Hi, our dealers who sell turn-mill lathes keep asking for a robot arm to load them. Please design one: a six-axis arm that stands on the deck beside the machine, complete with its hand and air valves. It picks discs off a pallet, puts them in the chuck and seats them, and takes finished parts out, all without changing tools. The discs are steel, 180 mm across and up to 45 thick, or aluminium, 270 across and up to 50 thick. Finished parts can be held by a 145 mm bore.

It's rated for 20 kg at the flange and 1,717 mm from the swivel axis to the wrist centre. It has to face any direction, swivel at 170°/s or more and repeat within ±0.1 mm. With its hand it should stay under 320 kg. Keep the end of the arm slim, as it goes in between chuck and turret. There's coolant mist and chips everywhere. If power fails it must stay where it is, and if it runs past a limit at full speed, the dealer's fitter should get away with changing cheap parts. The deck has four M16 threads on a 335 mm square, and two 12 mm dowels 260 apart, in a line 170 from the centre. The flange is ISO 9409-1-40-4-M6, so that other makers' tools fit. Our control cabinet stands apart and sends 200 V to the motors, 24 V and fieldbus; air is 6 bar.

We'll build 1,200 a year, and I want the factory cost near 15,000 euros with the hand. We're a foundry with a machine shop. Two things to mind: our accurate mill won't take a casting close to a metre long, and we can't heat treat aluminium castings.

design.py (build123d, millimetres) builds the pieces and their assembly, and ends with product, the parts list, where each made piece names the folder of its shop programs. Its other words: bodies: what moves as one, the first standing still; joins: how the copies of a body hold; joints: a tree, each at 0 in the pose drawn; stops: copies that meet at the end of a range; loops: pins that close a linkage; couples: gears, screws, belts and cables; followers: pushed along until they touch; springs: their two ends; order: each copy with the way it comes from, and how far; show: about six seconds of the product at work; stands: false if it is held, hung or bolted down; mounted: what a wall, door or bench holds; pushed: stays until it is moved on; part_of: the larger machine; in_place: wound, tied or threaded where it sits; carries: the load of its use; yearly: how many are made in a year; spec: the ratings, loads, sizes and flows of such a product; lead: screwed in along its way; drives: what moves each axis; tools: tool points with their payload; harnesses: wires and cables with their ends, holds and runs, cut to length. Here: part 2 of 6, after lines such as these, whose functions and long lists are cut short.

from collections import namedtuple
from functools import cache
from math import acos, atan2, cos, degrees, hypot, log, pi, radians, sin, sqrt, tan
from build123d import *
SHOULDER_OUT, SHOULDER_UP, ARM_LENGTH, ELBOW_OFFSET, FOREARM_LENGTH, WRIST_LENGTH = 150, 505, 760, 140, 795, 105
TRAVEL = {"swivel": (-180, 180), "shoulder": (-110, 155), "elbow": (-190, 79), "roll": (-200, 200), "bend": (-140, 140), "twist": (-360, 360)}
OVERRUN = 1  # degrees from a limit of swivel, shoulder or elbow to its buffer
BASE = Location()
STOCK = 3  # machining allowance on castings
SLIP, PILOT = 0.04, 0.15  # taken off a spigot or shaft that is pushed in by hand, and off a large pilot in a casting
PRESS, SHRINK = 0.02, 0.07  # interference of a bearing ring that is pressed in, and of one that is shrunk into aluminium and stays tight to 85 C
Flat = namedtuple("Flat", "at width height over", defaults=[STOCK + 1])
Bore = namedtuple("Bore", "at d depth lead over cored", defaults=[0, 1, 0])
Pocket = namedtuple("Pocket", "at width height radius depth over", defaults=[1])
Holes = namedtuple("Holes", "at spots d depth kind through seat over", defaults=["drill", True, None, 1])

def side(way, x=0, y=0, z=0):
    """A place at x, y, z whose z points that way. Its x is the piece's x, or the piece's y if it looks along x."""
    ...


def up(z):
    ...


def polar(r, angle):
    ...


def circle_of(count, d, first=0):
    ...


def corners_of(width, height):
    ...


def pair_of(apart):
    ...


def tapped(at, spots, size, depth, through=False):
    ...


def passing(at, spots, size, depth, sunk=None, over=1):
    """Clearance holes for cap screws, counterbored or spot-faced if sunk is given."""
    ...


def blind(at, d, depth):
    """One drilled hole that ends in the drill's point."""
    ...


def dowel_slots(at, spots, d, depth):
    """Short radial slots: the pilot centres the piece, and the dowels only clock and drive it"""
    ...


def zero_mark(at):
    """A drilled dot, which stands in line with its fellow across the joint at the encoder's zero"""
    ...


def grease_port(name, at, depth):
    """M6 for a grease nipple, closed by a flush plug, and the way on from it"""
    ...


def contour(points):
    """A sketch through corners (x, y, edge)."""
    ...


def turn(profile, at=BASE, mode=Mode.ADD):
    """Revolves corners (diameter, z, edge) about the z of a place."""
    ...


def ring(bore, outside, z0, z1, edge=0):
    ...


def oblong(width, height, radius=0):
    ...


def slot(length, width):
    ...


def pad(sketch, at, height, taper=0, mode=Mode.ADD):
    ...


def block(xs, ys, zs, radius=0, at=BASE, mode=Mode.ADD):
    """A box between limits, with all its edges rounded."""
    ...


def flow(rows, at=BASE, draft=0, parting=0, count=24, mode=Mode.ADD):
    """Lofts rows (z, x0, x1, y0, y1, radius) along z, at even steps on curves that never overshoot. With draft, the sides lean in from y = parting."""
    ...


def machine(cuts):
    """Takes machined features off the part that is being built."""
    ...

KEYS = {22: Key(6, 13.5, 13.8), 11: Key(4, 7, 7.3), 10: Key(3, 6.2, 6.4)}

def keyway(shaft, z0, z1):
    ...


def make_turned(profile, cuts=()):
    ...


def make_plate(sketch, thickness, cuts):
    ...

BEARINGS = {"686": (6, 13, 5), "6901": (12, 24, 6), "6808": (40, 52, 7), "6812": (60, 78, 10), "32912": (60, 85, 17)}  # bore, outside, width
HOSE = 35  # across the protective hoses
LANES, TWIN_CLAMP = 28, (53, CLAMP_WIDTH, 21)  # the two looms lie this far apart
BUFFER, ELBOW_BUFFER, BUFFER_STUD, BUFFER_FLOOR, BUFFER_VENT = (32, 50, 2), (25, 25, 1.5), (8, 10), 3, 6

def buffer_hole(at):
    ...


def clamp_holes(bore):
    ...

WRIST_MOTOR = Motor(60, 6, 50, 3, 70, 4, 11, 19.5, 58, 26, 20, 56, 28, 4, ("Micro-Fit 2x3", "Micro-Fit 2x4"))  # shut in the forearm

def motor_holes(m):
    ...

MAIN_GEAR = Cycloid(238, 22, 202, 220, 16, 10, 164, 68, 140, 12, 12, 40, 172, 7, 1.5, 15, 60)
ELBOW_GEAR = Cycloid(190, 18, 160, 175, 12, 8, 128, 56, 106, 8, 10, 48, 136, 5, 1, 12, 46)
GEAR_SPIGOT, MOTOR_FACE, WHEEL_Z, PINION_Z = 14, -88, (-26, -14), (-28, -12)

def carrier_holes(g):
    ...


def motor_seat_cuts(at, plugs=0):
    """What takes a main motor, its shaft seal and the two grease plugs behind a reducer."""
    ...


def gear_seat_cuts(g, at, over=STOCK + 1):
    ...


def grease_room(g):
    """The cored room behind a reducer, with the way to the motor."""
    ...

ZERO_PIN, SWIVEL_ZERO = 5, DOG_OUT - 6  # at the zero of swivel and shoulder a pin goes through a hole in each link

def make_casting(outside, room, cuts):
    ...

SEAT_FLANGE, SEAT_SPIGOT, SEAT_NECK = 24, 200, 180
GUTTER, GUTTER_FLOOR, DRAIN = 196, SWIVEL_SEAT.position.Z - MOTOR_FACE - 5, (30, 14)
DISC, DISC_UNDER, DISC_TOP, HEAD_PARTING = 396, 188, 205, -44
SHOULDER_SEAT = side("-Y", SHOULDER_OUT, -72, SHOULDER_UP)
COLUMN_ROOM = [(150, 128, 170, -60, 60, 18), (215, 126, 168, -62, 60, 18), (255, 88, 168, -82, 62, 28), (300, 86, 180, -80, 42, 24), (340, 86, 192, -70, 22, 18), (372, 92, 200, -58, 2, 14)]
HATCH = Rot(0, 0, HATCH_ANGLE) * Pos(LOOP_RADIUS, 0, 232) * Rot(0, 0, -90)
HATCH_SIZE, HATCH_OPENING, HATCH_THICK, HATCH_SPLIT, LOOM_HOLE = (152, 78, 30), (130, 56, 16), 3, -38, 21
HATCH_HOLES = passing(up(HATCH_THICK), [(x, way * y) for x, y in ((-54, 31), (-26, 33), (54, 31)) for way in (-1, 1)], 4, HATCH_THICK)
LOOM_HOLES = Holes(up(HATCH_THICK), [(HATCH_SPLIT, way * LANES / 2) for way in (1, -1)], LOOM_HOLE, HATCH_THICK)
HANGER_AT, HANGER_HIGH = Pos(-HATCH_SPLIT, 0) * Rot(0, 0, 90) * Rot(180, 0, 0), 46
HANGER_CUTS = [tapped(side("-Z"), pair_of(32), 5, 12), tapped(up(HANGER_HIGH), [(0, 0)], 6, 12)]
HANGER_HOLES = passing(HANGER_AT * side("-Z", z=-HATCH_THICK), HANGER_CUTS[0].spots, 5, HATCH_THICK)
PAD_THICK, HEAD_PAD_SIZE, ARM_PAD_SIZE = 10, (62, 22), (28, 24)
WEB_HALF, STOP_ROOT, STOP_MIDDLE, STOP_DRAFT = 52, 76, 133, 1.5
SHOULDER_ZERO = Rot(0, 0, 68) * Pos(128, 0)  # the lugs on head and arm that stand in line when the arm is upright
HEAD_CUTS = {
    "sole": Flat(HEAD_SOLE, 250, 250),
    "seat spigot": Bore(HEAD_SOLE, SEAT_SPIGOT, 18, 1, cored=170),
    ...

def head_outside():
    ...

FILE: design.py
@cache
def head_room():
    with BuildPart() as piece:
        turn([(0, 90), (SEAT_NECK - 2 * STOCK, 90), (SEAT_NECK - 2 * STOCK, GUTTER_FLOOR), (GUTTER, GUTTER_FLOOR, -3), (GUTTER, GUTTER_FLOOR + DRAIN[1] + 1, -3), (0, GUTTER_FLOOR + DRAIN[1] + 1)])
        for way in ("+Y", "-Y"):
            pad(oblong(*DRAIN, 3), side(way, z=GUTTER_FLOOR + DRAIN[1] / 2 - 0.5), DISC / 2 - 50)
        pad(contour([(68, 70, -10), (20, 84, -8), (-20, 84, -8), (-72, 70, -14), (-72, -70, -14), (-20, -84, -8), (20, -84, -8), (68, -70, -10)]), up(GUTTER_FLOOR + 5), 200)
        flow(COLUMN_ROOM, count=16)
        turn(grease_room(MAIN_GEAR), SHOULDER_SEAT)
        pad(oblong(40, 40, 6), Pos(-70, 0, GUTTER_FLOOR + 5), 30)  # the motor's socket passes here on its way in from below
        pad(oblong(*HATCH_OPENING), HATCH * up(-60), 70)
    return piece.part


def make_turning_head():
    return make_casting(head_outside(), head_room(), HEAD_CUTS)


def make_hatch_cover(way):
    """What lies on that side of the grommets."""
    with BuildPart() as piece:
        pad(oblong(*HATCH_SIZE), BASE, HATCH_THICK)
        machine([HATCH_HOLES, LOOM_HOLES, HANGER_HOLES])
        split(bisect_by=Plane(side(way, HATCH_SPLIT)))
    return piece.part


def make_hanger():
    return make_plate(oblong(*TWIN_CLAMP[:2], 2), HANGER_HIGH, HANGER_CUTS)


def pad_holes(size):
    return passing(up(PAD_THICK), pair_of(40) if size == HEAD_PAD_SIZE else [(0, 0)], 5, PAD_THICK, sunk=6)


@cache
def make_stop_pad(size):
    return make_plate(oblong(*size, 3), PAD_THICK, [pad_holes(size)])


# ---------------------------------------------------------------- lower arm: shoulder axis along y through the origin
ARM_ROWS_AT = Rot(0, 0, -90)  # the rows' x is how far the arm stands to the robot's right
HUB, HUB_IN, HUB_OUT, TOP_RADIUS, TOP_IN, TOP_WEB, ARM_OUT, CHANNEL_FLOOR = 236, 108, 186, 104, 130, 164, 261, 207
ARM_SHAPE = [(0, 112, 182, 114, 8), (50, 112, 184, 105, 10), (100, 118, 224, 84, 12), (150, 142, 259, 65, 12), (200, 155, 263, 57, 12), (380, 155, 263, 54, 12), (540, 157, 263, 54, 12),
             (600, 149, 249, 57, 12), (650, 136, 226, 68, 14), (715, 132, 203, 94, 16),
             *((ARM_LENGTH + TOP_RADIUS * sin(radians(a)), 132, out, TOP_RADIUS * cos(radians(a)), r) for a, out, r in ((0, 190, 16), (20, 178, 14), (40, 166, 11), (60, 156, 8), (82, 150, 6)))]  # z, inner, outer, half depth, radius
ARM_HOLLOW = [(128, 150, 196, 58, 8), (165, 160, 199, 52, 8), (210, 164, 199, 47, 8), (540, 165, 199, 45, 8), (600, 158, 199, 47, 8), (660, 150, 196, 56, 8)]
CHANNEL, CHANNEL_Z, CORE_WINDOWS = 80, (66, 690), (290, 430)
# Round windows keep the box whole in torsion. Each lies in a rib that runs from wall to wall, so that the walls feed its rim
CORE_WINDOW, WINDOW_RIB = 32, (94, 90, 28, 16, 8)  # the rib's span and foot, the height at which its flanks would meet, the floor's thickness there, its blend into the walls
# The upper clamp turns the hose out through a notch in the channel's rear wall, so that its loop is wide at both ends of the elbow's travel
ARM_CLAMPS, HOSE_NOTCH = [side("-Y", 0, -CHANNEL_FLOOR, 215), side("-Y", -52, -CHANNEL_FLOOR, 556) * Rot(0, 0, 60)], (-95, 490)  # how far back the notch reaches, and where it begins
CLAMP_LEDGE = side("-X", -44, 1 - CHANNEL_FLOOR, 550)
ARM_COVER = side("-Y", 0, -ARM_OUT, 330)
ARM_COVER_SIZE, ARM_COVER_THICK = (100, 290), 2
ARM_COVER_HOLES = passing(up(ARM_COVER_THICK), [(x, y) for x in (-45, 45) for y in (-125, 0, 125)], 4, ARM_COVER_THICK)
ARM_EARTH = side("-Y", 28, -CHANNEL_FLOOR, 360)
ARM_PADS = [side("+X", 58, -176, z) for z in (210, 530)]
ARM_SCREWS = [side("+Y", 0, -155, 413) * Rot(0, 1.5, 0) * Pos(32, 0), Pos(32, -94, 146)]  # on the inner face, and on the block of the zero lug
# Elbow stops: a buffer on either side of a lug under the elbow meets a thick-walled lug on the casing
ELBOW_LUG, ELBOW_STOP_RADIUS, ELBOW_STOP_Y = (40, 34), 120, -113  # the arm's lug: half its length, its width
ELBOW_STOPS = [side(way, sense * ELBOW_LUG[0], ELBOW_STOP_Y, ARM_LENGTH - ELBOW_STOP_RADIUS) for sense, way in ((-1, "-X"), (1, "+X"))]
SCREW_WELLS = {"shoulder": (side("-Y", y=-HUB_OUT), 166, 112), "elbow": (side("-Y", 0, -TOP_WEB, ARM_LENGTH), 130, 82)}  # cored; only a ring between these diameters is faced
ELBOW_SEAT = side("-Y", y=-90)
ARM_CUTS = {
    "hub face": Bore(side("+Y", y=-HUB_IN), HUB + 6, 0, over=STOCK + 1, cored=194),
    "gear recess": Bore(side("+Y", y=-HUB_IN), MAIN_GEAR.body + 5, 28, 1, cored=194),
    "shoulder spigot": Bore(side("+Y", y=-HUB_IN - 28), MAIN_GEAR.carrier, 4, 0.5, over=STOCK, cored=102),
    "top face": Bore(side("+Y", 0, -TOP_IN, ARM_LENGTH), 200, 0, over=STOCK + 1, cored=152),
    "top recess": Bore(side("+Y", 0, -TOP_IN, ARM_LENGTH), ELBOW_GEAR.body + 5, 12, 1, cored=152),
    "elbow spigot": Bore(side("+Y", 0, -TOP_IN - 12, ARM_LENGTH), ELBOW_GEAR.carrier, 4, 0.5, over=STOCK, cored=72),
    **{f"{name} seat": Bore(at, outside - 2, 0, over=STOCK, cored=inside) for name, (at, outside, inside) in SCREW_WELLS.items()},
    "shoulder screws": passing(SCREW_WELLS["shoulder"][0], carrier_holes(MAIN_GEAR).spots, 12, 50),
    "elbow screws": passing(SCREW_WELLS["elbow"][0], carrier_holes(ELBOW_GEAR).spots, 10, 22),
    "cover face": Flat(ARM_COVER * Rot(0, 0, 90), 470, 116),
    "cover screws": tapped(ARM_COVER, ARM_COVER_HOLES.spots, 4, 10),
    **{f"clamp {k}": tapped(at, clamp_holes(HOSE).spots, 5, 9, True) for k, at in enumerate(ARM_CLAMPS)},
    **{f"pad {k}": tapped(at, [(0, 0)], 5, 8) for k, at in enumerate(ARM_PADS)},
    **{f"stop {k}": buffer_hole(at) for k, at in enumerate(ELBOW_STOPS)},
    "earth": tapped(ARM_EARTH, [(0, 0)], 5, 9, True),
    "front hole": tapped(side("+X", 58, -170, 245), [(0, 0)], 6, 6),
    "inner screw": tapped(ARM_SCREWS[0], [(0, 0)], 8, 10, True),
    "block screw": tapped(ARM_SCREWS[1], [(0, 0)], 8, 12),
    "shoulder zero": blind(side("-Y") * SHOULDER_ZERO * side("-Z", z=76), ZERO_PIN, 12),
    "elbow zero": zero_mark(side("-X", -TOP_RADIUS, -154, ARM_LENGTH)),
}


def arm_rows(rows):
    return [(z, inner, outer, -half, half, r) for z, inner, outer, half, r in rows]


@cache
def arm_outside():
    with BuildPart() as piece:
        flow(arm_rows(ARM_SHAPE), ARM_ROWS_AT, draft=1.5, count=44)
        turn([(0, HUB_IN - STOCK), (HUB, HUB_IN - STOCK), (HUB, HUB_OUT - 2, -10), (170, HUB_OUT + 2), (0, HUB_OUT + 5)], side("-Y"))
        turn(ring(0, 194, TOP_IN - STOCK, TOP_IN + 12), side("-Y", z=ARM_LENGTH))
        block((-51, 51), (-ARM_OUT - STOCK, -240), (180, 540), 3)  # the cover's seat
        pad(oblong(16, 64, 3), CLAMP_LEDGE, 38, 2)  # under the upper clamp's rear foot
        block((-WEB_HALF, WEB_HALF), (-165, -114), (90, 200), 3)  # web above the hub
        for way in (1, -1):
            lug = side("+X", 0, ELBOW_STOP_Y - ELBOW_LUG[1] / 2, ARM_LENGTH - ELBOW_STOP_RADIUS) * oblong(2 * ELBOW_LUG[1], ELBOW_LUG[1], 6)
            extrude(lug, ELBOW_LUG[0], (way, 0, 0), taper=STOP_DRAFT)
        block((-6.5, 7), (-9, 9), (76, 125), 3, side("-Y") * SHOULDER_ZERO)
        block((18, 46), (-124, -82), (122, 146), 2)  # block on the zero lug
        block((-WEB_HALF - 2, WEB_HALF + 2), (-165, -118), (90, 133), 2)  # ledge under the web's stop faces
        for at, length in zip(ARM_PADS, (100, 31)):  # the lower pad's seat runs on up the arm
            pad(oblong(33, length, 5), at * Pos(0, (length - 31) / 2, -14), 14, 6)
    return piece.part


@cache
def arm_room():
    with BuildPart() as piece:
        flow(arm_rows(ARM_HOLLOW), ARM_ROWS_AT)
        block((-CHANNEL / 2, CHANNEL / 2), (-300, -CHANNEL_FLOOR), CHANNEL_Z, 3)
        block((HOSE_NOTCH[0], 0), (-290, -CHANNEL_FLOOR), (HOSE_NOTCH[1], CHANNEL_Z[1]), 3)
        span, foot, ridge, thick, blend = WINDOW_RIB
        with BuildPart(mode=Mode.PRIVATE) as rib:
            pad(contour([(-foot / 2, thick / 2 - 1), (foot / 2, thick / 2 - 1), (0, ridge)]), side("+X", -span / 2 - blend), span + 2 * blend)
            block((-span / 2, span / 2), (-foot, foot), (thick, 2 * ridge), blend, mode=Mode.SUBTRACT)
        for z in CORE_WINDOWS:
            window = side("+Y", 0, -CHANNEL_FLOOR, z)
            add(window * rib.part, mode=Mode.SUBTRACT)
            turn(ring(0, CORE_WINDOW, -1, thick + 1), window)
        turn([(0, 70), (198, 70), (198, HUB_IN + 25, -3), (108, HUB_IN + 25), (100, 168, -8), (0, 168)], side("-Y"))
        turn([(0, 90), (156, 90), (156, TOP_IN + 9, -3), (78, TOP_IN + 9), (72, 151, -4), (0, 151)], side("-Y", z=ARM_LENGTH))
        for at, outside, inside in SCREW_WELLS.values():
            turn([(0, -1), (inside - 8, -1), (inside, STOCK), (outside, STOCK), (outside + 2, 60), (0, 60)], at)
    return piece.part


def make_lower_arm():
    return make_casting(arm_outside(), arm_room(), ARM_CUTS)


def make_arm_cover():
    return make_plate(oblong(*ARM_COVER_SIZE, 6), ARM_COVER_THICK, [ARM_COVER_HOLES])


# ---------------------------------------------------------------- elbow casing: elbow axis along y through the origin
CASING_BACK, CASING_FRONT, CASING_LEFT, DECK = -92, 186, 72, 220
CASING_ROWS_AT, CASING_PARTING = side("+X") * Rot(0, 0, 90), -60
CASING_SHAPE = [(CASING_BACK - STOCK, 72, 208, -56, 86, 18), (-20, 70, 211, -62, 87, 20), (90, 69, 214, -72, 87, 22), (CASING_FRONT + STOCK, 68, 215, -76, 85, 24)]  # x, under, top, left, right, radius
CASING_HOLLOW = [(CASING_BACK + 12, 82, 198, -49, 78, 12), (-20, 79, 202, -54, 79, 14), (90, 78, 205, -64, 79, 16), (CASING_FRONT - 16, 77, 206, -67, 77, 22)]
LUG_X, LUG_Z, LUG_END, HOSE_SEAT, STOP_LUG_HIGH = 155, 170, 196, 48, 69
LUG_CORE = HOSE_SEAT / 2 - STOCK  # the core's radius in the lug's end leaves only the seat's stock, and the lug's corners even
STOP_WEB, STOP_WEB_HIGH = [(30, 86), (95, 104), (142, 50), (92, -24)], 28  # ties the stop lug to the hub, below the reducer's face
LUG_SHAPE = [(60, 72, 185, 132, 208, 12), (95, 97, 185, 134, 206, 12), (130, 119, 185, 137, 203, 11), (LUG_END + STOCK, 127, 183, 140, 200, 10)]  # toward the right, then x, x, z, z, radius
LUG_HOLLOW = [(50, 76, 168, 146, 196, 12), (95, 108, 175, 146, 196, 14), (130, 129, 176, 148, 192, 16),
              *((y, LUG_X - LUG_CORE, LUG_X + LUG_CORE, LUG_Z - LUG_CORE, LUG_Z + LUG_CORE, LUG_CORE - 1) for y in (170, LUG_END + 30))]
ROLL_AXIS = side("+X", z=ELBOW_OFFSET)
TIE_BAR, TIE_PEG, TIE_LEVELS, CASING_BAR, FOREARM_BAR = 10, 14, (ELBOW_OFFSET, 178), Pos(8, -10), Pos(440, -10)  # cast-in bars with pegs that the harnesses are tied to
ROLL_SPIGOT, ROLL_FLANGE, ROLL_BELT_X = 118, 146, 52
ROLL_HOUSING_HOLES = passing(up(CASING_FRONT + 10), circle_of(8, 135, 22.5), 6, 10)
REAR_COVER = side("-X", CASING_BACK, -15, ELBOW_OFFSET)
REAR_COVER_SIZE, REAR_COVER_THICK, HOOD_HIGH, HOOD_WALL, GROMMET_AT, GROMMET = (138, 128), 5, 70, 4, Pos(22, -20), (15, 36)
REAR_COVER_HOLES = passing(up(REAR_COVER_THICK), [*corners_of(118, 108), (0, 57), (0, -57)], 5, REAR_COVER_THICK)
REAR_COVER_CUTS = {"face": Flat(side("-Z"), *(size + 6 for size in REAR_COVER_SIZE)), "screws": REAR_COVER_HOLES._replace(at=side("-Z")),
                   "grommet hole": Bore(GROMMET_AT * side("-Z"), GROMMET[1], REAR_COVER_THICK + 0.5)}  # the plugs pass it one by one before the grommet goes in
LUG_BOSS = Pos(158, -124, 208)
BELT_CASE = side("+Y", 56, CASING_LEFT, ELBOW_OFFSET)
BELT_CASE_SCREWS = corners_of(22, 108)
DECK_SCREWS = [(x, y) for x in (50, 150) for y in (-50, 52)]
CASING_CUTS = {
    **gear_seat_cuts(ELBOW_GEAR, ELBOW_SEAT), **motor_seat_cuts(ELBOW_SEAT),
    "motor face": Pocket(ELBOW_SEAT * Pos(0, -14, MOTOR_FACE) * Rot(180, 0, 0), 190, 162, 11, 0, STOCK + 1),
    "lug face": Flat(side("-Y", LUG_X, -LUG_END, LUG_Z), 70, 70),
    "hose seat": Bore(side("-Y", LUG_X, -LUG_END, LUG_Z), HOSE_SEAT, 18, 0.5),
    "front": Flat(ROLL_AXIS * up(CASING_FRONT), 190, 170),
    "roll spigot": Bore(ROLL_AXIS * up(CASING_FRONT), ROLL_SPIGOT, 17, 1, cored=100),
    "roll screws": tapped(ROLL_AXIS * up(CASING_FRONT), ROLL_HOUSING_HOLES.spots, 6, 11.5),
    "back": Flat(REAR_COVER, 170, 150),
    "cover screws": tapped(REAR_COVER, REAR_COVER_HOLES.spots, 5, 8.5),
    "belt face": Flat(BELT_CASE * Rot(0, 0, 90), 150, 63),
    "belt screws": tapped(BELT_CASE, BELT_CASE_SCREWS, 5, 10),
    "deck": Flat(Pos(100, 0, DECK), 140, 140),
    "deck screws": tapped(up(DECK), DECK_SCREWS, 6, 12),
    "lug screw": tapped(LUG_BOSS, [(0, 0)], 8, 17, True),
    "elbow zero": zero_mark(side("-X", -98, -84)),
}


def stop_lug():
    """The root of the lug that the arm's two buffers meet"""
    reach = ELBOW_BUFFER[1] - (CASING_PARTING - ELBOW_STOP_Y - ELBOW_BUFFER[0] / 2) * tan(radians(STOP_DRAFT))
    corners = [(Rot(0, -limit - way * OVERRUN, 0) * up(-ARM_LENGTH) * at * Pos(0, -way * y, reach + z)).position
               for at, limit, way in zip(ELBOW_STOPS, TRAVEL["elbow"], (-1, 1)) for y, z in [(-26, 0), (18, 0), (18, 30)][::way]]
    return contour([(p.X, p.Z, -5) for p in corners])


@cache
def casing_outside():
    with BuildPart() as piece:
        flow(CASING_SHAPE, CASING_ROWS_AT, 1.5, -CASING_PARTING, 10)
        turn([(0, STOCK), (196, STOCK), (198, -34, -10), (176, -46, -10), (170, MOTOR_FACE - STOCK), (0, MOTOR_FACE - STOCK)], ELBOW_SEAT)
        for way in (1, -1):
            extrude(side("-Y", y=CASING_PARTING) * contour([(-88, 20), (60, -60), (166, 80), (-88, 80)]), 6, (0, way, 0), taper=3)  # gusset between hub and body
        flow(LUG_SHAPE, side("-Y"), count=14)
        pad(stop_lug(), side("-Y", y=CASING_PARTING), STOP_LUG_HIGH, STOP_DRAFT)
        pad(contour(STOP_WEB), side("-Y", y=CASING_PARTING), STOP_WEB_HIGH, STOP_DRAFT)
        lug_end = side("-Y", y=CASING_PARTING - STOP_LUG_HIGH) * Pos(116, 81) * Rot(0, 0, 125) * FLIP
        pad(slot(46, 20), lug_end, 41, 3, Mode.SUBTRACT)  # cored out to walls of 14
        pad(slot(18, 14), lug_end * Pos(-11, 0, 41), 14, 3, Mode.SUBTRACT)
        block((-18, 18), (-14, 54), (-18, 0), 4, LUG_BOSS)
        block((-2, 2), (-70, -8), (-10, -3), 1.5, LUG_BOSS * Rot(2.5, 0, 0))  # seam along the lug
        pad(oblong(48, 126, 8), BELT_CASE * up(-16), 16 + STOCK, 3)
        for x, y in DECK_SCREWS:
            turn([(0, 196), (24, 196), (20, DECK + STOCK), (0, DECK + STOCK)], Pos(x, y))
    return piece.part


def tie_bar(at, z0, z1, levels):
    """Leaves a bar standing across the room that is being built."""
    turn(ring(0, TIE_BAR, z0, z1), at, Mode.SUBTRACT)
    for z in levels:
        turn(ring(0, 8, 0, TIE_PEG + 10, -2), at * side("-X", z=z), Mode.SUBTRACT)


@cache
def casing_room():
    with BuildPart() as piece:
        flow(CASING_HOLLOW, CASING_ROWS_AT, count=10)
        flow(LUG_HOLLOW, side("-Y"), count=16)
        pad(oblong(112, 100, 22), REAR_COVER * up(-20), 50)
        turn(ring(0, ROLL_SPIGOT - 2 * STOCK, CASING_FRONT - 30, CASING_FRONT + 30), ROLL_AXIS)
        pad(oblong(28, 70, 8), BELT_CASE * up(-20), 50)
        turn(grease_room(ELBOW_GEAR), ELBOW_SEAT)
        tie_bar(CASING_BAR, 70, DECK, TIE_LEVELS)
        for x, y in BELT_CASE_SCREWS:
            turn(ring(0, 13, -16, 0, -2), BELT_CASE * Pos(x, y), Mode.SUBTRACT)
    return piece.part


def make_elbow_casing():
    return make_casting(casing_outside(), casing_room(), CASING_CUTS)


def hood(less):
    """The rear cover's hood, behind the wrist's plugs, or the room in it."""
    pad(contour([(-9 - less, less - 61, less - 12), (-9 - less, 61 - less, less - 12), (less - 66, 61 - less, less - 36), (less - 66, less - 61, less - 36)]), up(-STOCK / 2), HOOD_HIGH + STOCK / 2 - less, 2)


@cache
def rear_cover_outside():
    with BuildPart() as piece:
        hood(0)
        fillet(piece.edges().group_by(Axis.Z)[-1], 3 + HOOD_WALL)
        pad(oblong(*REAR_COVER_SIZE, 16), up(-STOCK / 2), REAR_COVER_THICK + STOCK / 2, 3)
    return piece.part


@cache
def rear_cover_room():
    with BuildPart() as piece:
        hood(HOOD_WALL)
        fillet(piece.edges().group_by(Axis.Z)[-1], 3)
    return piece.part


def make_rear_cover():
    return make_casting(rear_cover_outside(), rear_cover_room(), REAR_COVER_CUTS)


HOSE_GLAND = [(0, -6), (42, -6), (42, -17), (47.5, -17), *(corner for z in (-13, -9, -5) for corner in ((48.8, z - 1.5), (49.4, z), (48.8, z))), (48.8, 0), (52, 0), (52, 3, 1), (0, 3)]  # three barbs
GLAND_BORE = up(-1) * Rot(0, 0, -5) * Rot(-30, 0, 0)  # it slants the way that the hose leans at the middle of the elbow's travel


def make_hose_gland():
    with BuildPart() as piece:
        turn(HOSE_GLAND)
        turn(ring(0, HOSE, -18, 20), GLAND_BORE, Mode.SUBTRACT)
    return piece.part


# ---------------------------------------------------------------- belt drives, pitch 4.5
BELT_PITCH, PITCH_LINE, BELT_BACK = 4.5, 0.38, 1.4
BELT_TOOTH, GROOVE_FLANK, GROOVE_ROOT, GROOVE_TIP = 2.93, 3.05, 1.3, 0.5  # S4.5M: the tooth's width, and the groove's radii; each flank is struck from the far side of the tooth, on the pitch line
Belt = namedtuple("Belt", "teeth width driver driven")
ROLL_BELT, BEND_BELT, TWIST_BELT = Belt(88, 6, 36, 40), Belt(145, 8, 32, 36), Belt(115, 8, 32, 36)
MOTOR_PLATE_THICK, MOTOR_PLATE_SLOTS, ROLL_PLATE_SLOTS = 5, corners_of(80, 48), corners_of(44, 80)
MOTOR_PLATES = {"wrist": ((96, 68), MOTOR_PLATE_SLOTS), "roll": ((60, 94), ROLL_PLATE_SLOTS)}
PULLEY_HUB, PULLEY_RIM, PULLEY_LENGTH = 4.5, 5.5, 16  # where hub, flange and teeth end
MOTOR_SHOULDER, PULLEY_FLANGE = WRIST_MOTOR.nose + 1, (55, 1.5)  # a loose flange closes each motor pulley, so that its belt is guided on both edges
FLANGE_HOLE = Holes(up(PULLEY_FLANGE[1]), [(0, 0)], 4.2, PULLEY_FLANGE[1])
ROLL_BORE, ROLL_PULLEY_LENGTH = 22, 14
ROLL_PULLEY_HOLES = passing(up(ROLL_PULLEY_LENGTH), circle_of(4, 34, 45), 3, ROLL_PULLEY_LENGTH)


def pulley_across(teeth):
    return teeth * BELT_PITCH / pi - 2 * PITCH_LINE


def belt_centres(b):
    span, step = BELT_PITCH * (b.teeth - (b.driver + b.driven) / 2) / 2, BELT_PITCH * (b.driven - b.driver) / (2 * pi)
    return span - step ** 2 / (2 * span)


def pulley_profile(teeth, bore):
    across = pulley_across(teeth)
    if bore == ROLL_BORE:
        return [(bore, 0), (45, 0), (45, -2, 0.3), (across + 4, -2), (across + 4, 1), (across, 1), (across, ROLL_PULLEY_LENGTH), (bore, ROLL_PULLEY_LENGTH, 0.5)]
    return [(bore, 0, 0.3), (17, 0, 0.6), (17, PULLEY_HUB), (across + 4, PULLEY_HUB), (across + 4, PULLEY_RIM), (across, PULLEY_RIM), (across, PULLEY_LENGTH), (bore, PULLEY_LENGTH, 0.3)]


@cache
def pulley_teeth(teeth):
    """The section through the teeth, with a groove on +x."""
    outside = pulley_across(teeth) / 2
    with BuildSketch(mode=Mode.PRIVATE) as groove:
        for way, mode in ((1, Mode.ADD), (-1, Mode.INTERSECT)):
            with Locations((0, way * BELT_TOOTH / 2)):
                Circle(GROOVE_FLANK, mode=mode)
        fillet(groove.vertices().sort_by(Axis.X)[0], GROOVE_ROOT)
    with BuildSketch(mode=Mode.PRIVATE) as sketch:
        Circle(outside)
        with PolarLocations(outside + PITCH_LINE, teeth):
            add(groove.sketch, mode=Mode.SUBTRACT)
        fillet([v for v in sketch.vertices() if hypot(v.X, v.Y) > outside - 0.01], GROOVE_TIP)
    return sketch.face()


@cache
def make_pulley(teeth, bore):
    profile = pulley_profile(teeth, bore)
    (across, z0), (_, z1) = profile[5:7]
    with BuildPart() as piece:
        turn(profile)
        with BuildSketch(Plane.XY.offset(z0)):
            Circle(across / 2 + 1)
            add(pulley_teeth(teeth), mode=Mode.SUBTRACT)
        extrude(amount=z1 - z0, mode=Mode.SUBTRACT)
        machine([ROLL_PULLEY_HOLES]) if bore == ROLL_BORE else keyway(bore, 0, z1)
    return piece.part


@cache
def make_pulley_flange():
    return make_turned(ring(0, PULLEY_FLANGE[0], 0, PULLEY_FLANGE[1]), [FLANGE_HOLE])


def make_belt(b):
    """From the driven pulley at the origin to the motor's on -x; its teeth lie in the grooves and are left off"""
    with BuildPart() as piece:
        with BuildSketch():
            for grow, mode in ((BELT_BACK, Mode.ADD), (0, Mode.SUBTRACT)):
                large, small, motor = pulley_across(b.driven) / 2 + grow, pulley_across(b.driver) / 2 + grow, Vector(-belt_centres(b), 0)
                wrap = degrees(acos((small - large) / belt_centres(b)))
                with BuildLine():
                    front = ThreePointArc(polar(large, -wrap), (large, 0), polar(large, wrap))
                    back = ThreePointArc(*(motor + Vector(polar(small, a)) for a in (wrap, 180, -wrap)))
                    Line(front @ 1, back @ 0)
                    Line(back @ 1, front @ 0)
                make_face(mode=mode)
        extrude(amount=b.width / 2, both=True)
    return piece.part


def motor_plate_cuts(kind):
    top = up(MOTOR_PLATE_THICK)
    return [Holes(top, [(0, 0)], WRIST_MOTOR.spigot + 0.4, MOTOR_PLATE_THICK), tapped(top, motor_holes(WRIST_MOTOR).spots, 4, MOTOR_PLATE_THICK, True),
            *(Pocket(top * Pos(x, y), 7.5, 4.5, 2.25, MOTOR_PLATE_THICK) for x, y in MOTOR_PLATES[kind][1])]  # the slots set the belt's tension


@cache
def make_motor_plate(kind):
    return make_plate(oblong(*MOTOR_PLATES[kind][0], 5), MOTOR_PLATE_THICK, motor_plate_cuts(kind))


# Belt case: its face on the casing at z = 0
ROLL_MOTOR_SEAT = side("-X", -15, 0, belt_centres(ROLL_BELT) - CASING_LEFT) * Rot(0, 0, -90)
BELT_CASE_LENGTH, BELT_CASE_FLANGE = 82, 7

BELT_LID, BELT_LID_SIZE, BELT_LID_THICK = ROLL_MOTOR_SEAT * side("-Z", 3, 0, -32), (68, 90), 3  # the belt is put on and checked through the window under it
BELT_LID_HOLES = passing(up(BELT_LID_THICK), corners_of(44, 79), 4, BELT_LID_THICK)
BELT_CASE_CUTS = {"face": Flat(side("-Z"), 56, 134), "screws": passing(side("-Z"), BELT_CASE_SCREWS, 5, BELT_CASE_FLANGE),
                  "motor face": Flat(ROLL_MOTOR_SEAT * Pos(5, 0) * Rot(0, 0, 90), 100, 74, 7), "pulley way": Bore(ROLL_MOTOR_SEAT, 58, 8),
                  "plate screws": tapped(ROLL_MOTOR_SEAT, ROLL_PLATE_SLOTS, 4, 10),
                  "lid face": Flat(BELT_LID * Pos(2, 0) * Rot(0, 0, 90), 100, 74, 5), "window": Pocket(BELT_LID, 58, 64, 9, 6), "lid screws": tapped(BELT_LID, BELT_LID_HOLES.spots, 4, 9)}


@cache
def belt_case_outside():
    with BuildPart() as piece:
        pad(oblong(41, 94, 6), Pos(0.5, 0, -STOCK), BELT_CASE_LENGTH + STOCK, 1.5)
        fillet(piece.edges().group_by(Axis.Z)[-1], 4)
        pad(oblong(44, 122, 8), up(-STOCK), BELT_CASE_FLANGE + STOCK, 3)
    return piece.part


@cache
def belt_case_room():
    with BuildPart() as piece:
        pad(oblong(25, 70, 7), Pos(0.5, 0, -STOCK), BELT_CASE_LENGTH - 3, 1.5)
        fillet(piece.edges().group_by(Axis.Z)[-1], 3)
    return piece.part


def make_belt_case():
    return make_casting(belt_case_outside(), belt_case_room(), BELT_CASE_CUTS)


def make_belt_lid():
    return make_plate(oblong(*BELT_LID_SIZE, 5), BELT_LID_THICK, [BELT_LID_HOLES])


# ---------------------------------------------------------------- roll unit: z runs along the forearm from the elbow
ROLL_BACK, ROLL_DRIVE, ROLL_BEARINGS, ROLL_SEAL_Z, NECK_FACE, NECK_FLANGE, NECK_SPIGOT = 100, 108, (122, 168), 195, 215, 124, 70
ROLL_HOUSING = [(86, ROLL_BACK, 0.5), (114, ROLL_BACK, 1), (114, 168), (ROLL_SPIGOT - PILOT, 171), (ROLL_SPIGOT - PILOT, CASING_FRONT), (ROLL_FLANGE, CASING_FRONT, 0.5), (ROLL_FLANGE, CASING_FRONT + 10, 1),
                (118, CASING_FRONT + 10), (118, 202, 1), (105, 202, 0.5), (105, ROLL_SEAL_Z), (96, ROLL_SEAL_Z), (96, 186), (85 - SHRINK, 186, 0.5), (85 - SHRINK, ROLL_BEARINGS[1]), (79, ROLL_BEARINGS[1]),
                (79, ROLL_BEARINGS[0] + 17), (85 - SHRINK, ROLL_BEARINGS[0] + 17), (85 - SHRINK, 121), (86, 120)]
ROLL_GEAR_HOLES = passing(side("-Z", z=ROLL_BACK - 10), circle_of(8, 100, 22.5), 4, 10)
# Grease goes in at the reducer's back, behind the rear cover, and comes out of the housing's flange when it has passed gear and bearings
ROLL_INLET, ROLL_OUTLET = side("-Z", 0, -35.5, 64), side("-Y", 0, -ROLL_FLANGE / 2, CASING_FRONT + 5)
ROLL_HOUSING_CUTS = {"housing screws": ROLL_HOUSING_HOLES, "reducer screws": tapped(side("-Z", z=ROLL_BACK), ROLL_GEAR_HOLES.spots, 4, 12),
                     **grease_port("outlet", ROLL_OUTLET, 26), "zero": zero_mark(side("+X", ROLL_FLANGE / 2, 0, CASING_FRONT + 5))}
ROLL_TRACK = (90, 190, 205)  # the lip seal runs here, on hardened and ground steel
ROLL_PILOT, ROLL_END, ROLL_SHOULDER = 52, ROLL_DRIVE - 2, 185  # a recess in the shaft's end centres the flexspline
ROLL_THREAD, ROLL_RELIEF = (60, 2, ROLL_END, 120), (57, 120, 124)  # size, pitch, from, to
GUIDE_TUBE = [(17, 40, 0.6), (20.04, 40, 0.3), (20.04, 116, 0.5), (17, 116, 0.6)]
ROLL_SHAFT = [(20, ROLL_DRIVE, 0.5), (ROLL_PILOT, ROLL_DRIVE), (ROLL_PILOT, ROLL_END, 0.3), (60, ROLL_END, 1.5), (60, ROLL_RELIEF[1]), (60 + PRESS, ROLL_RELIEF[2]), (60 + PRESS, ROLL_SHOULDER),
              (68, ROLL_SHOULDER), (68, ROLL_TRACK[1]), (*ROLL_TRACK[:2], 1.5), ROLL_TRACK[::2], (NECK_FLANGE, ROLL_TRACK[2], 0.5), (NECK_FLANGE, NECK_FACE, 0.5),
              (NECK_SPIGOT - SLIP, NECK_FACE), (NECK_SPIGOT - SLIP, NECK_FACE + 4, 0.5), (48, NECK_FACE + 4, 1), (48, 116), (20, 116, 0.5)]
NECK_SCREWS = [polar(56, middle + angle) for middle in (90, 270) for angle in (-18, -6, 6, 18)]  # over and under the forearm, where a straight driver passes its body
ROLL_OUTPUT_SPOTS, OUTPUT_DOWEL = circle_of(10, 38), (5, 10)
ROLL_DOWELS = ROLL_OUTPUT_SPOTS[::5]
ROLL_OUTPUT_HOLES = tapped(up(ROLL_DRIVE), [spot for spot in ROLL_OUTPUT_SPOTS if spot not in ROLL_DOWELS], 5, 9)
ROLL_FLEXSPLINE_CUTS = [ROLL_OUTPUT_HOLES, *dowel_slots(up(ROLL_DRIVE), ROLL_DOWELS, OUTPUT_DOWEL[0], 5.5)]
ROLL_SHAFT_CUTS = {"neck screws": tapped(up(NECK_FACE), NECK_SCREWS, 6, 10, True), "output screws": passing(side("-Z", z=ROLL_DRIVE), ROLL_OUTPUT_HOLES.spots, 5, 8),
                   "dowels": Holes(side("-Z", z=ROLL_DRIVE), ROLL_DOWELS, OUTPUT_DOWEL[0], OUTPUT_DOWEL[1] / 2, "ream", False), "zero": zero_mark(side("+X", NECK_FLANGE / 2, 0, NECK_FACE - 5))}
# The three strain wave reducers have long cups; the gear maker makes their circular splines and housings to the arm maker's sizes. Their teeth and the oval of their generators are left off
ROLL_SPLINE = [(58, 64), (88, 64, 1), (88, 90), (110, 90, 0.5), (110, ROLL_BACK), (86 - SLIP, ROLL_BACK), (86 - SLIP, 104, 0.5), (68, 104), (68, 86), (63.2, 86), (63.2, 73), (58, 73)]
ROLL_SPLINE_CUTS = {"screws": ROLL_GEAR_HOLES, **grease_port("inlet", ROLL_INLET, 28)}
ROLL_FLEXSPLINE = [(61.4, 74), (63, 74), (63, 97), (ROLL_PILOT - SLIP / 2, 97), (ROLL_PILOT - SLIP / 2, ROLL_DRIVE, 0.5), (22, ROLL_DRIVE), (22, 95), (42, 95), (42, 88), (47, 88), (47, 95.5), (61.4, 95.5)]
ROLL_GENERATOR = [(22, 58), (45 - SLIP, 58, 0.3), (45 - SLIP, 75), (61.3, 75), (61.3, 85), (30 - SLIP, 85), (30 - SLIP, 94.8), (22, 94.8)]
ROLL_GENERATOR_HOLES = tapped(side("-Z", z=58), ROLL_PULLEY_HOLES.spots, 3, 8)


def make_roll_shaft():
    with BuildPart() as piece:
        turn(ROLL_SHAFT)
        turn(ring(ROLL_RELIEF[0], 64, *ROLL_RELIEF[1:]), mode=Mode.SUBTRACT)
        machine(ROLL_SHAFT_CUTS)
    return piece.part


def make_bearing_nut():
    """KM12"""
    with BuildPart() as piece:
        turn([(60, 0), (80, 0, 0.5), (80, 8), (68, 11), (60, 11)])
        with PolarLocations(40, 4):
            Box(6, 7, 30, mode=Mode.SUBTRACT)
    return piece.part


# ---------------------------------------------------------------- forearm: roll axis along x, from the elbow
FORE_HALF, FORE_HEIGHT, COVER_FROM, FORK_ROOT, FORK_HALF = 66, 100, 410, 655, 47
COVER_MIDDLE, COVER_SPAN = (COVER_FROM + FOREARM_LENGTH) / 2, FOREARM_LENGTH - COVER_FROM
COVER_SCREWS = [*((COVER_SPAN * k / 4, y) for k in range(-2, 3) for y in (-45, 45)), *pair_of(COVER_SPAN + 90)]
NECK = [(NECK_FACE + 6, -47, 47, -47, 47, 46), (300, -47, 47, -47, 47, 45), (360, -50, 50, -47, 47, 38), (425, -60, 60, -48, 48, 20)]
FORE_HOLLOW = [(NECK_FACE + 14, -39, 39, -39, 39, 38), (300, -40, 40, -40, 40, 38), (365, -43, 43, -40, 40, 32), (430, -56, 56, -42, 42, 10), (480, -57, 57, -43, 43, 8), (FORK_ROOT - 9, -57, 57, -43, 43, 8)]
BEND_SIDE, TWIST_SIDE = side("-Y", FOREARM_LENGTH), side("+Y", FOREARM_LENGTH)  # z runs outward from the wrist centre
CHEEKS = [at * Pos(COVER_MIDDLE - FOREARM_LENGTH, 0, FORE_HALF) for at in (BEND_SIDE, TWIST_SIDE)]
BEND_MOTOR, TWIST_MOTOR = (at * Pos(-belt_centres(belt), 0, FORE_HALF) for at, belt in ((BEND_SIDE, BEND_BELT), (TWIST_SIDE, TWIST_BELT)))
BEND_FLANGE, BEND_BODY, BEND_SEAT, BEND_OUTPUT = 78, 62, 54, 28.5
BEND_SCREWS, TRUNNION_SCREWS = circle_of(16, 70), circle_of(4, 60, 45)
FORE_CLAMP = Pos(617, 0, 61) * Rot(0, 0, -8)
FOREARM_CUTS = {
    "clamp screws": tapped(FORE_CLAMP, clamp_holes(HOSE).spots, 5, 9.5),
    "neck face": Flat(side("-X", NECK_FACE), 130, 130),
    "neck spigot": Bore(side("-X", NECK_FACE), NECK_SPIGOT, 5, 0.5, cored=50),
    "neck screws": passing(side("-X", NECK_FACE), NECK_SCREWS, 6, 12),
    **{f"cheek {k}": Flat(at, COVER_SPAN + 110, 110) for k, at in enumerate(CHEEKS)},
    **{f"cover screws {k}": tapped(at, COVER_SCREWS, 4, 9) for k, at in enumerate(CHEEKS)},
    "bend plate screws": tapped(BEND_MOTOR, MOTOR_PLATE_SLOTS, 4, 10, True),
    "rear twist plate screws": tapped(TWIST_MOTOR, MOTOR_PLATE_SLOTS[1:3], 4, 10, True),
    "front twist plate screws": tapped(TWIST_MOTOR, MOTOR_PLATE_SLOTS[::3], 4, 10),
    "gear recess": Bore(BEND_SIDE * up(FORE_HALF), BEND_FLANGE + 1, FORE_HALF - BEND_SEAT, cored=50),
    "gear spigot": Bore(BEND_SIDE * up(BEND_SEAT), BEND_BODY, 8, 0.5, cored=50),
    "gear screws": tapped(BEND_SIDE * up(BEND_SEAT), BEND_SCREWS, 3, 8, True),
    "trunnion spigot": Bore(TWIST_SIDE * up(FORE_HALF), 46, 20, 0.5, cored=36),
    "trunnion screws": tapped(TWIST_SIDE * up(FORE_HALF), TRUNNION_SCREWS, 4, 10),
    "bend zero": zero_mark(Pos(FOREARM_LENGTH, FORK_HALF + 5, FORE_HEIGHT / 2)),
}


@cache
def forearm_outside():
    with BuildPart() as piece:
        pad(slot(COVER_SPAN + FORE_HEIGHT, FORE_HEIGHT), side("-Y", COVER_MIDDLE, FORE_HALF + STOCK), 2 * (FORE_HALF + STOCK))
        for way in ("+Z", "-Z"):
            pad(oblong(300, 2 * FORK_HALF, 14), side(way, FORK_ROOT + 150), 60, -1.5, Mode.SUBTRACT)
        flow(NECK, side("+X"), count=14)
        for way in ("+Z", "-Z"):
            pad(contour([(NECK_FACE + 8, -53), (385, -58), (385, 58), (NECK_FACE + 8, 53)]), side(way), 13, 3)  # a flat rib along each side of the neck
            pad(contour([(325, -54), (346, -57, -40), (364, -64), (364, 64), (346, 57, -40), (325, 54)]), side(way), 15, 3)  # and its blend into the covers' seats
        pad(oblong(HOSE + 36, 24, 5), FORE_CLAMP * up(-13), 13, 5)
        turn(ring(0, NECK_FLANGE, NECK_FACE - STOCK, NECK_FACE + 12), side("+X"))
    return piece.part


@cache
def forearm_room():
    with BuildPart() as piece:
        flow(FORE_HOLLOW, side("+X"), count=28)
        turn(ring(0, 60, NECK_FACE - 40, NECK_FACE + 20), side("+X"))
        for at in (BEND_MOTOR, TWIST_MOTOR):
            pad(oblong(65, 79, 5), at * up(-20), 50)
        for at in CHEEKS:
            pad(slot(76, 60), at * Pos(-156, 0, -30), 60)  # hand hole for the wiring
        turn(ring(0, BEND_BODY - 2 * STOCK, 0, FORE_HALF + 30), BEND_SIDE)
        turn(ring(0, 40, 0, FORE_HALF + 30), TWIST_SIDE)
        tie_bar(FOREARM_BAR, -FORE_HEIGHT / 2, FORE_HEIGHT / 2, [0])
    return piece.part


def make_forearm():
    return make_casting(forearm_outside(), forearm_room(), FOREARM_CUTS)


# Side cover: its sealing face at z = 0
COVER_HIGH, COVER_RIM, COVER_DOME, COVER_INSIDE, COVER_WALL = 31, 5, 92, 77, 4
COVER_HOLES = passing(up(COVER_RIM), COVER_SCREWS, 4, COVER_RIM, sunk=0.5, over=COVER_HIGH - COVER_RIM)
COVER_CUTS = {"face": Flat(side("-Z"), COVER_SPAN + 110, 110), "screws": COVER_HOLES}


@cache
def cover_outside():
    with BuildPart() as piece:
        pad(slot(COVER_SPAN + COVER_DOME, COVER_DOME), BASE, COVER_HIGH, 4)
        fillet(piece.edges().group_by(Axis.Z)[-1], 4)
        pad(slot(COVER_SPAN + FORE_HEIGHT, FORE_HEIGHT), up(-STOCK / 2), COVER_RIM + STOCK / 2, 3)
    return piece.part


@cache
def cover_room():
    with BuildPart() as piece:
        pad(slot(COVER_SPAN + COVER_INSIDE, COVER_INSIDE), up(-STOCK / 2), COVER_HIGH - COVER_WALL + STOCK / 2, 3)
        fillet(piece.edges().group_by(Axis.Z)[-1], 3)
    return piece.part


@cache
def make_side_cover():
    return make_casting(cover_outside(), cover_room(), COVER_CUTS)


# ---------------------------------------------------------------- wrist: every z runs outward from the wrist centre
BARREL, BARREL_HALF, NOSE, NOSE_FACE, WRIST_WALL = 94, 45, 86, 52, 19
# The body swings on a 6812 round the neck of the bend reducer and a 6808 round the trunnion. Their outer rings are pressed in; the neck slides into its bearing and the trunnion is a light press fit, each up to a shoulder.
# The shim under the trunnion's flange is picked from a set in steps of 0.05, so that the fork's spring preloads the pair with about 250 N
GEAR_BEARING, TRUNNION_BEARING = BEND_OUTPUT + 0.5, BARREL_HALF - 14
BEND_OUTPUT_SPOTS, HUB_PILOT, CUP_FLOOR, HUB_FACE = circle_of(8, 26), 16, 31.5, 35.5
BEND_DOWELS = BEND_OUTPUT_SPOTS[::4]
BEND_OUTPUT_SCREWS = [spot for spot in BEND_OUTPUT_SPOTS if spot not in BEND_DOWELS]
TWIST_SCREWS, NOSE_RECESS = circle_of(8, 77, 22.5), (66, 10.5)
# Grease for the bend reducer goes in outside its cup; the air leaves through the clamp hub and the bevel room's outlet
WRIST_PORTS = {"bend inlet": (side("-Z", 0, -24, -BARREL / 2), 20.5), "bevel inlet": (side("+Z", 0, 10, BARREL / 2), 24), "bevel outlet": (side("-X", -BARREL / 2, -14), 24)}
WRIST_CUTS = {
    **{title: cut for name, port in WRIST_PORTS.items() for title, cut in grease_port(name, *port).items()},
    "bend zero": zero_mark(Pos(0, BARREL_HALF - 8, BARREL / 2)),
    "gear side": Flat(side("-Y", y=-BARREL_HALF), 120, 110),
    "gear bearing seat": Bore(side("-Y", y=-BARREL_HALF), BEARINGS["6812"][1] - 1.5 * PRESS, BARREL_HALF - GEAR_BEARING, 0.5),
    "output face": Bore(side("-Y", y=-GEAR_BEARING), 73, GEAR_BEARING - BEND_OUTPUT),
    "hub seat": Bore(side("-Y", y=-BEND_OUTPUT), HUB_PILOT, BEND_OUTPUT - WRIST_WALL + 0.5, 0.3),
    "output screws": tapped(side("-Y", y=-BEND_OUTPUT), BEND_OUTPUT_SCREWS, 5, BEND_OUTPUT - WRIST_WALL, True),
    "output dowels": Holes(side("-Y", y=-BEND_OUTPUT), BEND_DOWELS, OUTPUT_DOWEL[0], 7.1, "ream", False),
    "grease riser": blind(side("-Y", 0, -BEND_OUTPUT, -29), 4, 4),
    "bearing side": Flat(side("+Y", y=BARREL_HALF), 120, 110),
    "bevel room": Bore(side("+Y", y=BARREL_HALF), 48, BARREL_HALF + WRIST_WALL),
    "bearing seat": Bore(side("+Y", y=BARREL_HALF), BEARINGS["6808"][1] - PRESS, BARREL_HALF - TRUNNION_BEARING, 0.5, cored=44),
    "nose": Flat(side("+X", NOSE_FACE), 100, 100),
    "nose recess": Bore(side("+X", NOSE_FACE), *NOSE_RECESS, 0.5, cored=28),
    "holder seat": Bore(side("+X", NOSE_FACE - NOSE_RECESS[1]), 36, 27.5, 0.5, cored=20),
    "nose screws": tapped(side("+X", NOSE_FACE), TWIST_SCREWS, 4, 11),
}


@cache
def wrist_outside():
    with BuildPart() as piece:
        turn(ring(0, BARREL, -BARREL_HALF - 2, BARREL_HALF + 2, -4), side("+Y") * Rot(0, 0, 180))
        turn(ring(0, FORE_HEIGHT, BARREL_HALF - 4, BARREL_HALF + 2, -1.5), side("+Y") * Rot(0, 0, 180))  # rim at the trunnion's cheek
        turn(ring(0, NOSE, 0, NOSE_FACE + 2), side("+X"))
    return piece.part


@cache
def wrist_room():
    with BuildPart() as piece:
        turn([(0, STOCK - WRIST_WALL), (42, STOCK - WRIST_WALL, -4), (42, 80), (0, 80)], side("+Y") * Rot(0, 0, 180))
        turn(ring(0, 30, 0, 85), side("+X"))
    return piece.part


def make_wrist_body():
    return make_casting(wrist_outside(), wrist_room(), WRIST_CUTS)


JOURNAL, SMALL_SEAT = BEARINGS["6901"][0] + PRESS / 4, BEARINGS["6901"][1]  # the turning inner rings are pressed on, the outer rings slide in
NECK_SHOULDER, NECK_JOURNAL = GEAR_BEARING + BEARINGS["6812"][2], BEARINGS["6812"][0] - SLIP / 2
BEND_SPLINE = [(53, 30), (NECK_JOURNAL, 30, 0.5), (NECK_JOURNAL, NECK_SHOULDER), (BEND_BODY - SLIP, NECK_SHOULDER, 0.3), (BEND_BODY - SLIP, BEND_SEAT), (BEND_FLANGE, BEND_SEAT), (BEND_FLANGE, 61),
               (54, 61), (54, 59), (51, 59), (51, 51), (53, 51)]
BEND_FLEXSPLINE = [(HUB_PILOT, BEND_OUTPUT), (35, BEND_OUTPUT), (35, CUP_FLOOR - 0.8), (50.8, CUP_FLOOR - 0.8), (50.8, 59), (49.4, 59), (49.4, CUP_FLOOR), (HUB_PILOT, CUP_FLOOR, 0.5)]
BEND_GENERATOR = [(10, 50), (20, 50), (20, 51), (49.3, 51), (49.3, 58), (20, 58), (20, 59), (10, 59)]
# The clamp hub centres the cup, takes the screws' heads, shuts the dowels in, and holds the input shaft's second bearing; a cross hole under that bearing vents the cup
TAIL_BEARING, TAIL_JOURNAL = (39, 44), BEARINGS["686"][0] + PRESS / 4
CLAMP_HUB = [(7, 24), (HUB_PILOT - SLIP / 2, 24, 0.5), (HUB_PILOT - SLIP / 2, CUP_FLOOR), (35, CUP_FLOOR, 0.5), (35, HUB_FACE, 0.3), (17, HUB_FACE), (17, TAIL_BEARING[1], 0.3),
             (BEARINGS["686"][1], TAIL_BEARING[1], 0.5), (BEARINGS["686"][1], TAIL_BEARING[0] - 0.5), (7, TAIL_BEARING[0] - 0.5)]
CLAMP_HUB_CUTS = [passing(up(HUB_FACE), BEND_OUTPUT_SCREWS, 5, HUB_FACE - CUP_FLOOR), Holes(side("+X", 8.5, 0, HUB_FACE + 2), [(0, 0)], 3, 17)]
BEND_FLEXSPLINE_CUTS = [CLAMP_HUB_CUTS[0]._replace(at=up(CUP_FLOOR)), *dowel_slots(up(CUP_FLOOR), BEND_DOWELS, OUTPUT_DOWEL[0], CUP_FLOOR - BEND_OUTPUT)]
BEND_COVER = [(SMALL_SEAT, 59.5, 0.3), (54 - SLIP, 59.5, 0.3), (54 - SLIP, 61), (BEND_FLANGE, 61, 0.3), (BEND_FLANGE, 65.5, 0.3), (75.6, 65.5), (75.6, 68), (34, 68),
              (34, 71.5, 0.5), (21, 71.5), (21, 70), (SMALL_SEAT, 70)]
SMALL_CIRCLIP = (25.2, 1.2)
SMALL_GROOVE = (SMALL_CIRCLIP[0], 62.7, 64)  # DIN 472, bore 24
BEND_COVER_HOLES = passing(up(68), BEND_SCREWS, 3, 7)
PULLEY_SEAT, GENERATOR_SEAT, SHAFT_END, KEY_LENGTH, KEY_FROM_END = 70, 44, 85.5, 8, 7.5
SHAFT_GROOVE = (9.6, BEND_GENERATOR[0][1] - 1.1, BEND_GENERATOR[0][1])  # DIN 471, shaft 10
# A lip seal on the hardened, ground collar of each input shaft keeps the grease from the belts; the collar's cone leads the lip on
COLLAR, OUTER_BEARING = 16, PULLEY_SEAT - BEARINGS["6901"][2]
COVER_SEAL, TRUNNION_SEAL = (COLLAR, SMALL_SEAT, 3), (COLLAR, 22, 3)
BEND_SHAFT = [(0, TAIL_BEARING[0]), (TAIL_JOURNAL, TAIL_BEARING[0], 0.3), (TAIL_JOURNAL, TAIL_BEARING[1]), (10 - SLIP / 2, TAIL_BEARING[1], 1), (10 - SLIP / 2, 59), (COLLAR, 59, 0.3),
              (COLLAR, OUTER_BEARING - 2), (COLLAR - 1.5, OUTER_BEARING), (JOURNAL, OUTER_BEARING), (JOURNAL, PULLEY_SEAT - 0.2, 0.3), (10 - SLIP / 2, PULLEY_SEAT - 0.2), (10 - SLIP / 2, SHAFT_END, 0.5), (0, SHAFT_END)]


def make_bend_cover():
    with BuildPart() as piece:
        turn(BEND_COVER)
        turn(ring(0, *SMALL_GROOVE), mode=Mode.SUBTRACT)
        machine([BEND_COVER_HOLES])
    return piece.part


def key_place(z):
    return side("+X", KEYS[10].top - 3, 0, z) * Rot(0, 0, 90)


def key_seat(z):
    return Pocket(key_place(z) * up(2), KEY_LENGTH, 2.97, 2.97 / 2, 2)  # P9


BEND_KEYS = (54.6, SHAFT_END - KEY_FROM_END)
BEND_SHAFT_CUTS = [*map(key_seat, BEND_KEYS), tapped(up(SHAFT_END), [(0, 0)], 4, 10)]
# Each bevel shaft is located both ways by two bearings, back to back on the shoulders of its housing. The shim behind the gear sets the mesh, the one at the far bearing the preload
BEVEL_FACE, BEVEL_BACK, SHIM, TRUNNION_SHIM = 10, 21.8, 0.2, 0.8
TRUNNION_SHOULDER, TRUNNION_JOURNAL, SEAL_TRACK = TRUNNION_BEARING + BEARINGS["6808"][2], BEARINGS["6808"][0] + PRESS / 2, 42
TRUNNION_FLANGE, TRUNNION_SEAL_SEAT = FORE_HALF + TRUNNION_SHIM, OUTER_BEARING - 0.5 - TRUNNION_SEAL[2]
TRUNNION = [(SMALL_SEAT, 22, 0.3), (32, 22, 1), (32, 30), (TRUNNION_JOURNAL, 30, 1), (TRUNNION_JOURNAL, TRUNNION_SHOULDER), (SEAL_TRACK, TRUNNION_SHOULDER, 0.3), (SEAL_TRACK, 46), (46 - SLIP, 46, 1),
            (46 - SLIP, TRUNNION_FLANGE), (70, TRUNNION_FLANGE, 0.3), (70, PULLEY_SEAT, 0.5), (SMALL_SEAT, PULLEY_SEAT, 0.3), (SMALL_SEAT, OUTER_BEARING), (TRUNNION_SEAL[1], OUTER_BEARING, 0.2),
            (TRUNNION_SEAL[1], TRUNNION_SEAL_SEAT), (20, TRUNNION_SEAL_SEAT), (20, 28, 0.5), (SMALL_SEAT, 28)]
TRUNNION_HOLES = passing(up(PULLEY_SEAT), TRUNNION_SCREWS, 4, PULLEY_SEAT - TRUNNION_FLANGE)
SHIM_HOLES = passing(up(TRUNNION_SHIM), TRUNNION_SCREWS, 4, TRUNNION_SHIM)
TWIST_SPIGOT, HOLDER_SHOULDER = 60, GENERATOR_SEAT - BEARINGS["6901"][2]
TWIST_HOLDER = [(SMALL_SEAT, 22, 0.3), (36 - SLIP, 22, 1), (36 - SLIP, 42), (NOSE_RECESS[0] - 0.4, 42, 0.5), (NOSE_RECESS[0] - 0.4, NOSE_FACE), (NOSE, NOSE_FACE, 0.3), (NOSE, 58, 0.3),
                (TWIST_SPIGOT, 58, 0.5), (TWIST_SPIGOT, 45), (SMALL_SEAT, 45, 0.3), (SMALL_SEAT, HOLDER_SHOULDER), (21, HOLDER_SHOULDER), (21, 28), (SMALL_SEAT, 28)]
TWIST_HOLDER_HOLES = passing(up(58), TWIST_SCREWS, 4, 58 - NOSE_FACE)
ROLLER_BORE, ROLLER_SEAT, ROLLER_Z = 50, 66, (73.5, 81.5)  # slim crossed roller bearing 50 x 66 x 8
TWIST_SPLINE = [(51, 45.5), (TWIST_SPIGOT - SLIP / 2, 45.5, 0.5), (TWIST_SPIGOT - SLIP / 2, 58), (NOSE, 58, 0.3), (NOSE, 88, 1), (70, 88), (70, 85.5), (ROLLER_SEAT, 85.5), (ROLLER_SEAT, ROLLER_Z[0]),
                (56, ROLLER_Z[0]), (56, 60), (53, 58), (53, 54), (51, 54)]
TWIST_SPLINE_HOLES, TWIST_PORTS = passing(up(88), TWIST_SCREWS, 4, 30), [side("+X", NOSE / 2, 0, 66), side("-Y", 0, -NOSE / 2, 66)]
TWIST_SPLINE_CUTS = {"screws": TWIST_SPLINE_HOLES, **grease_port("inlet", TWIST_PORTS[0], 16), **grease_port("outlet", TWIST_PORTS[1], 16), "zero": zero_mark(side("+Y", 0, NOSE / 2, 84))}
TWIST_ROLLERS = ring(ROLLER_BORE + SLIP, ROLLER_SEAT, *ROLLER_Z)
TWIST_FLEXSPLINE = [(49.4, 45.5), (50.8, 45.5), (50.8, 73.2), (ROLLER_BORE - SLIP, 73.2), (ROLLER_BORE - SLIP, 85.8), (68, 85.8), (68, 92, 0.3), (30, 92), (30, 89.5), (0, 89.5), (0, 72.5), (49.4, 72.5)]
TWIST_SHAFT_END = 56.5
TWIST_GENERATOR = [(10, GENERATOR_SEAT), (16, GENERATOR_SEAT), (16, 46.5), (49.3, 46.5), (49.3, 53.5), (20, 53.5), (20, TWIST_SHAFT_END + 0.5), (10, TWIST_SHAFT_END + 0.5)]
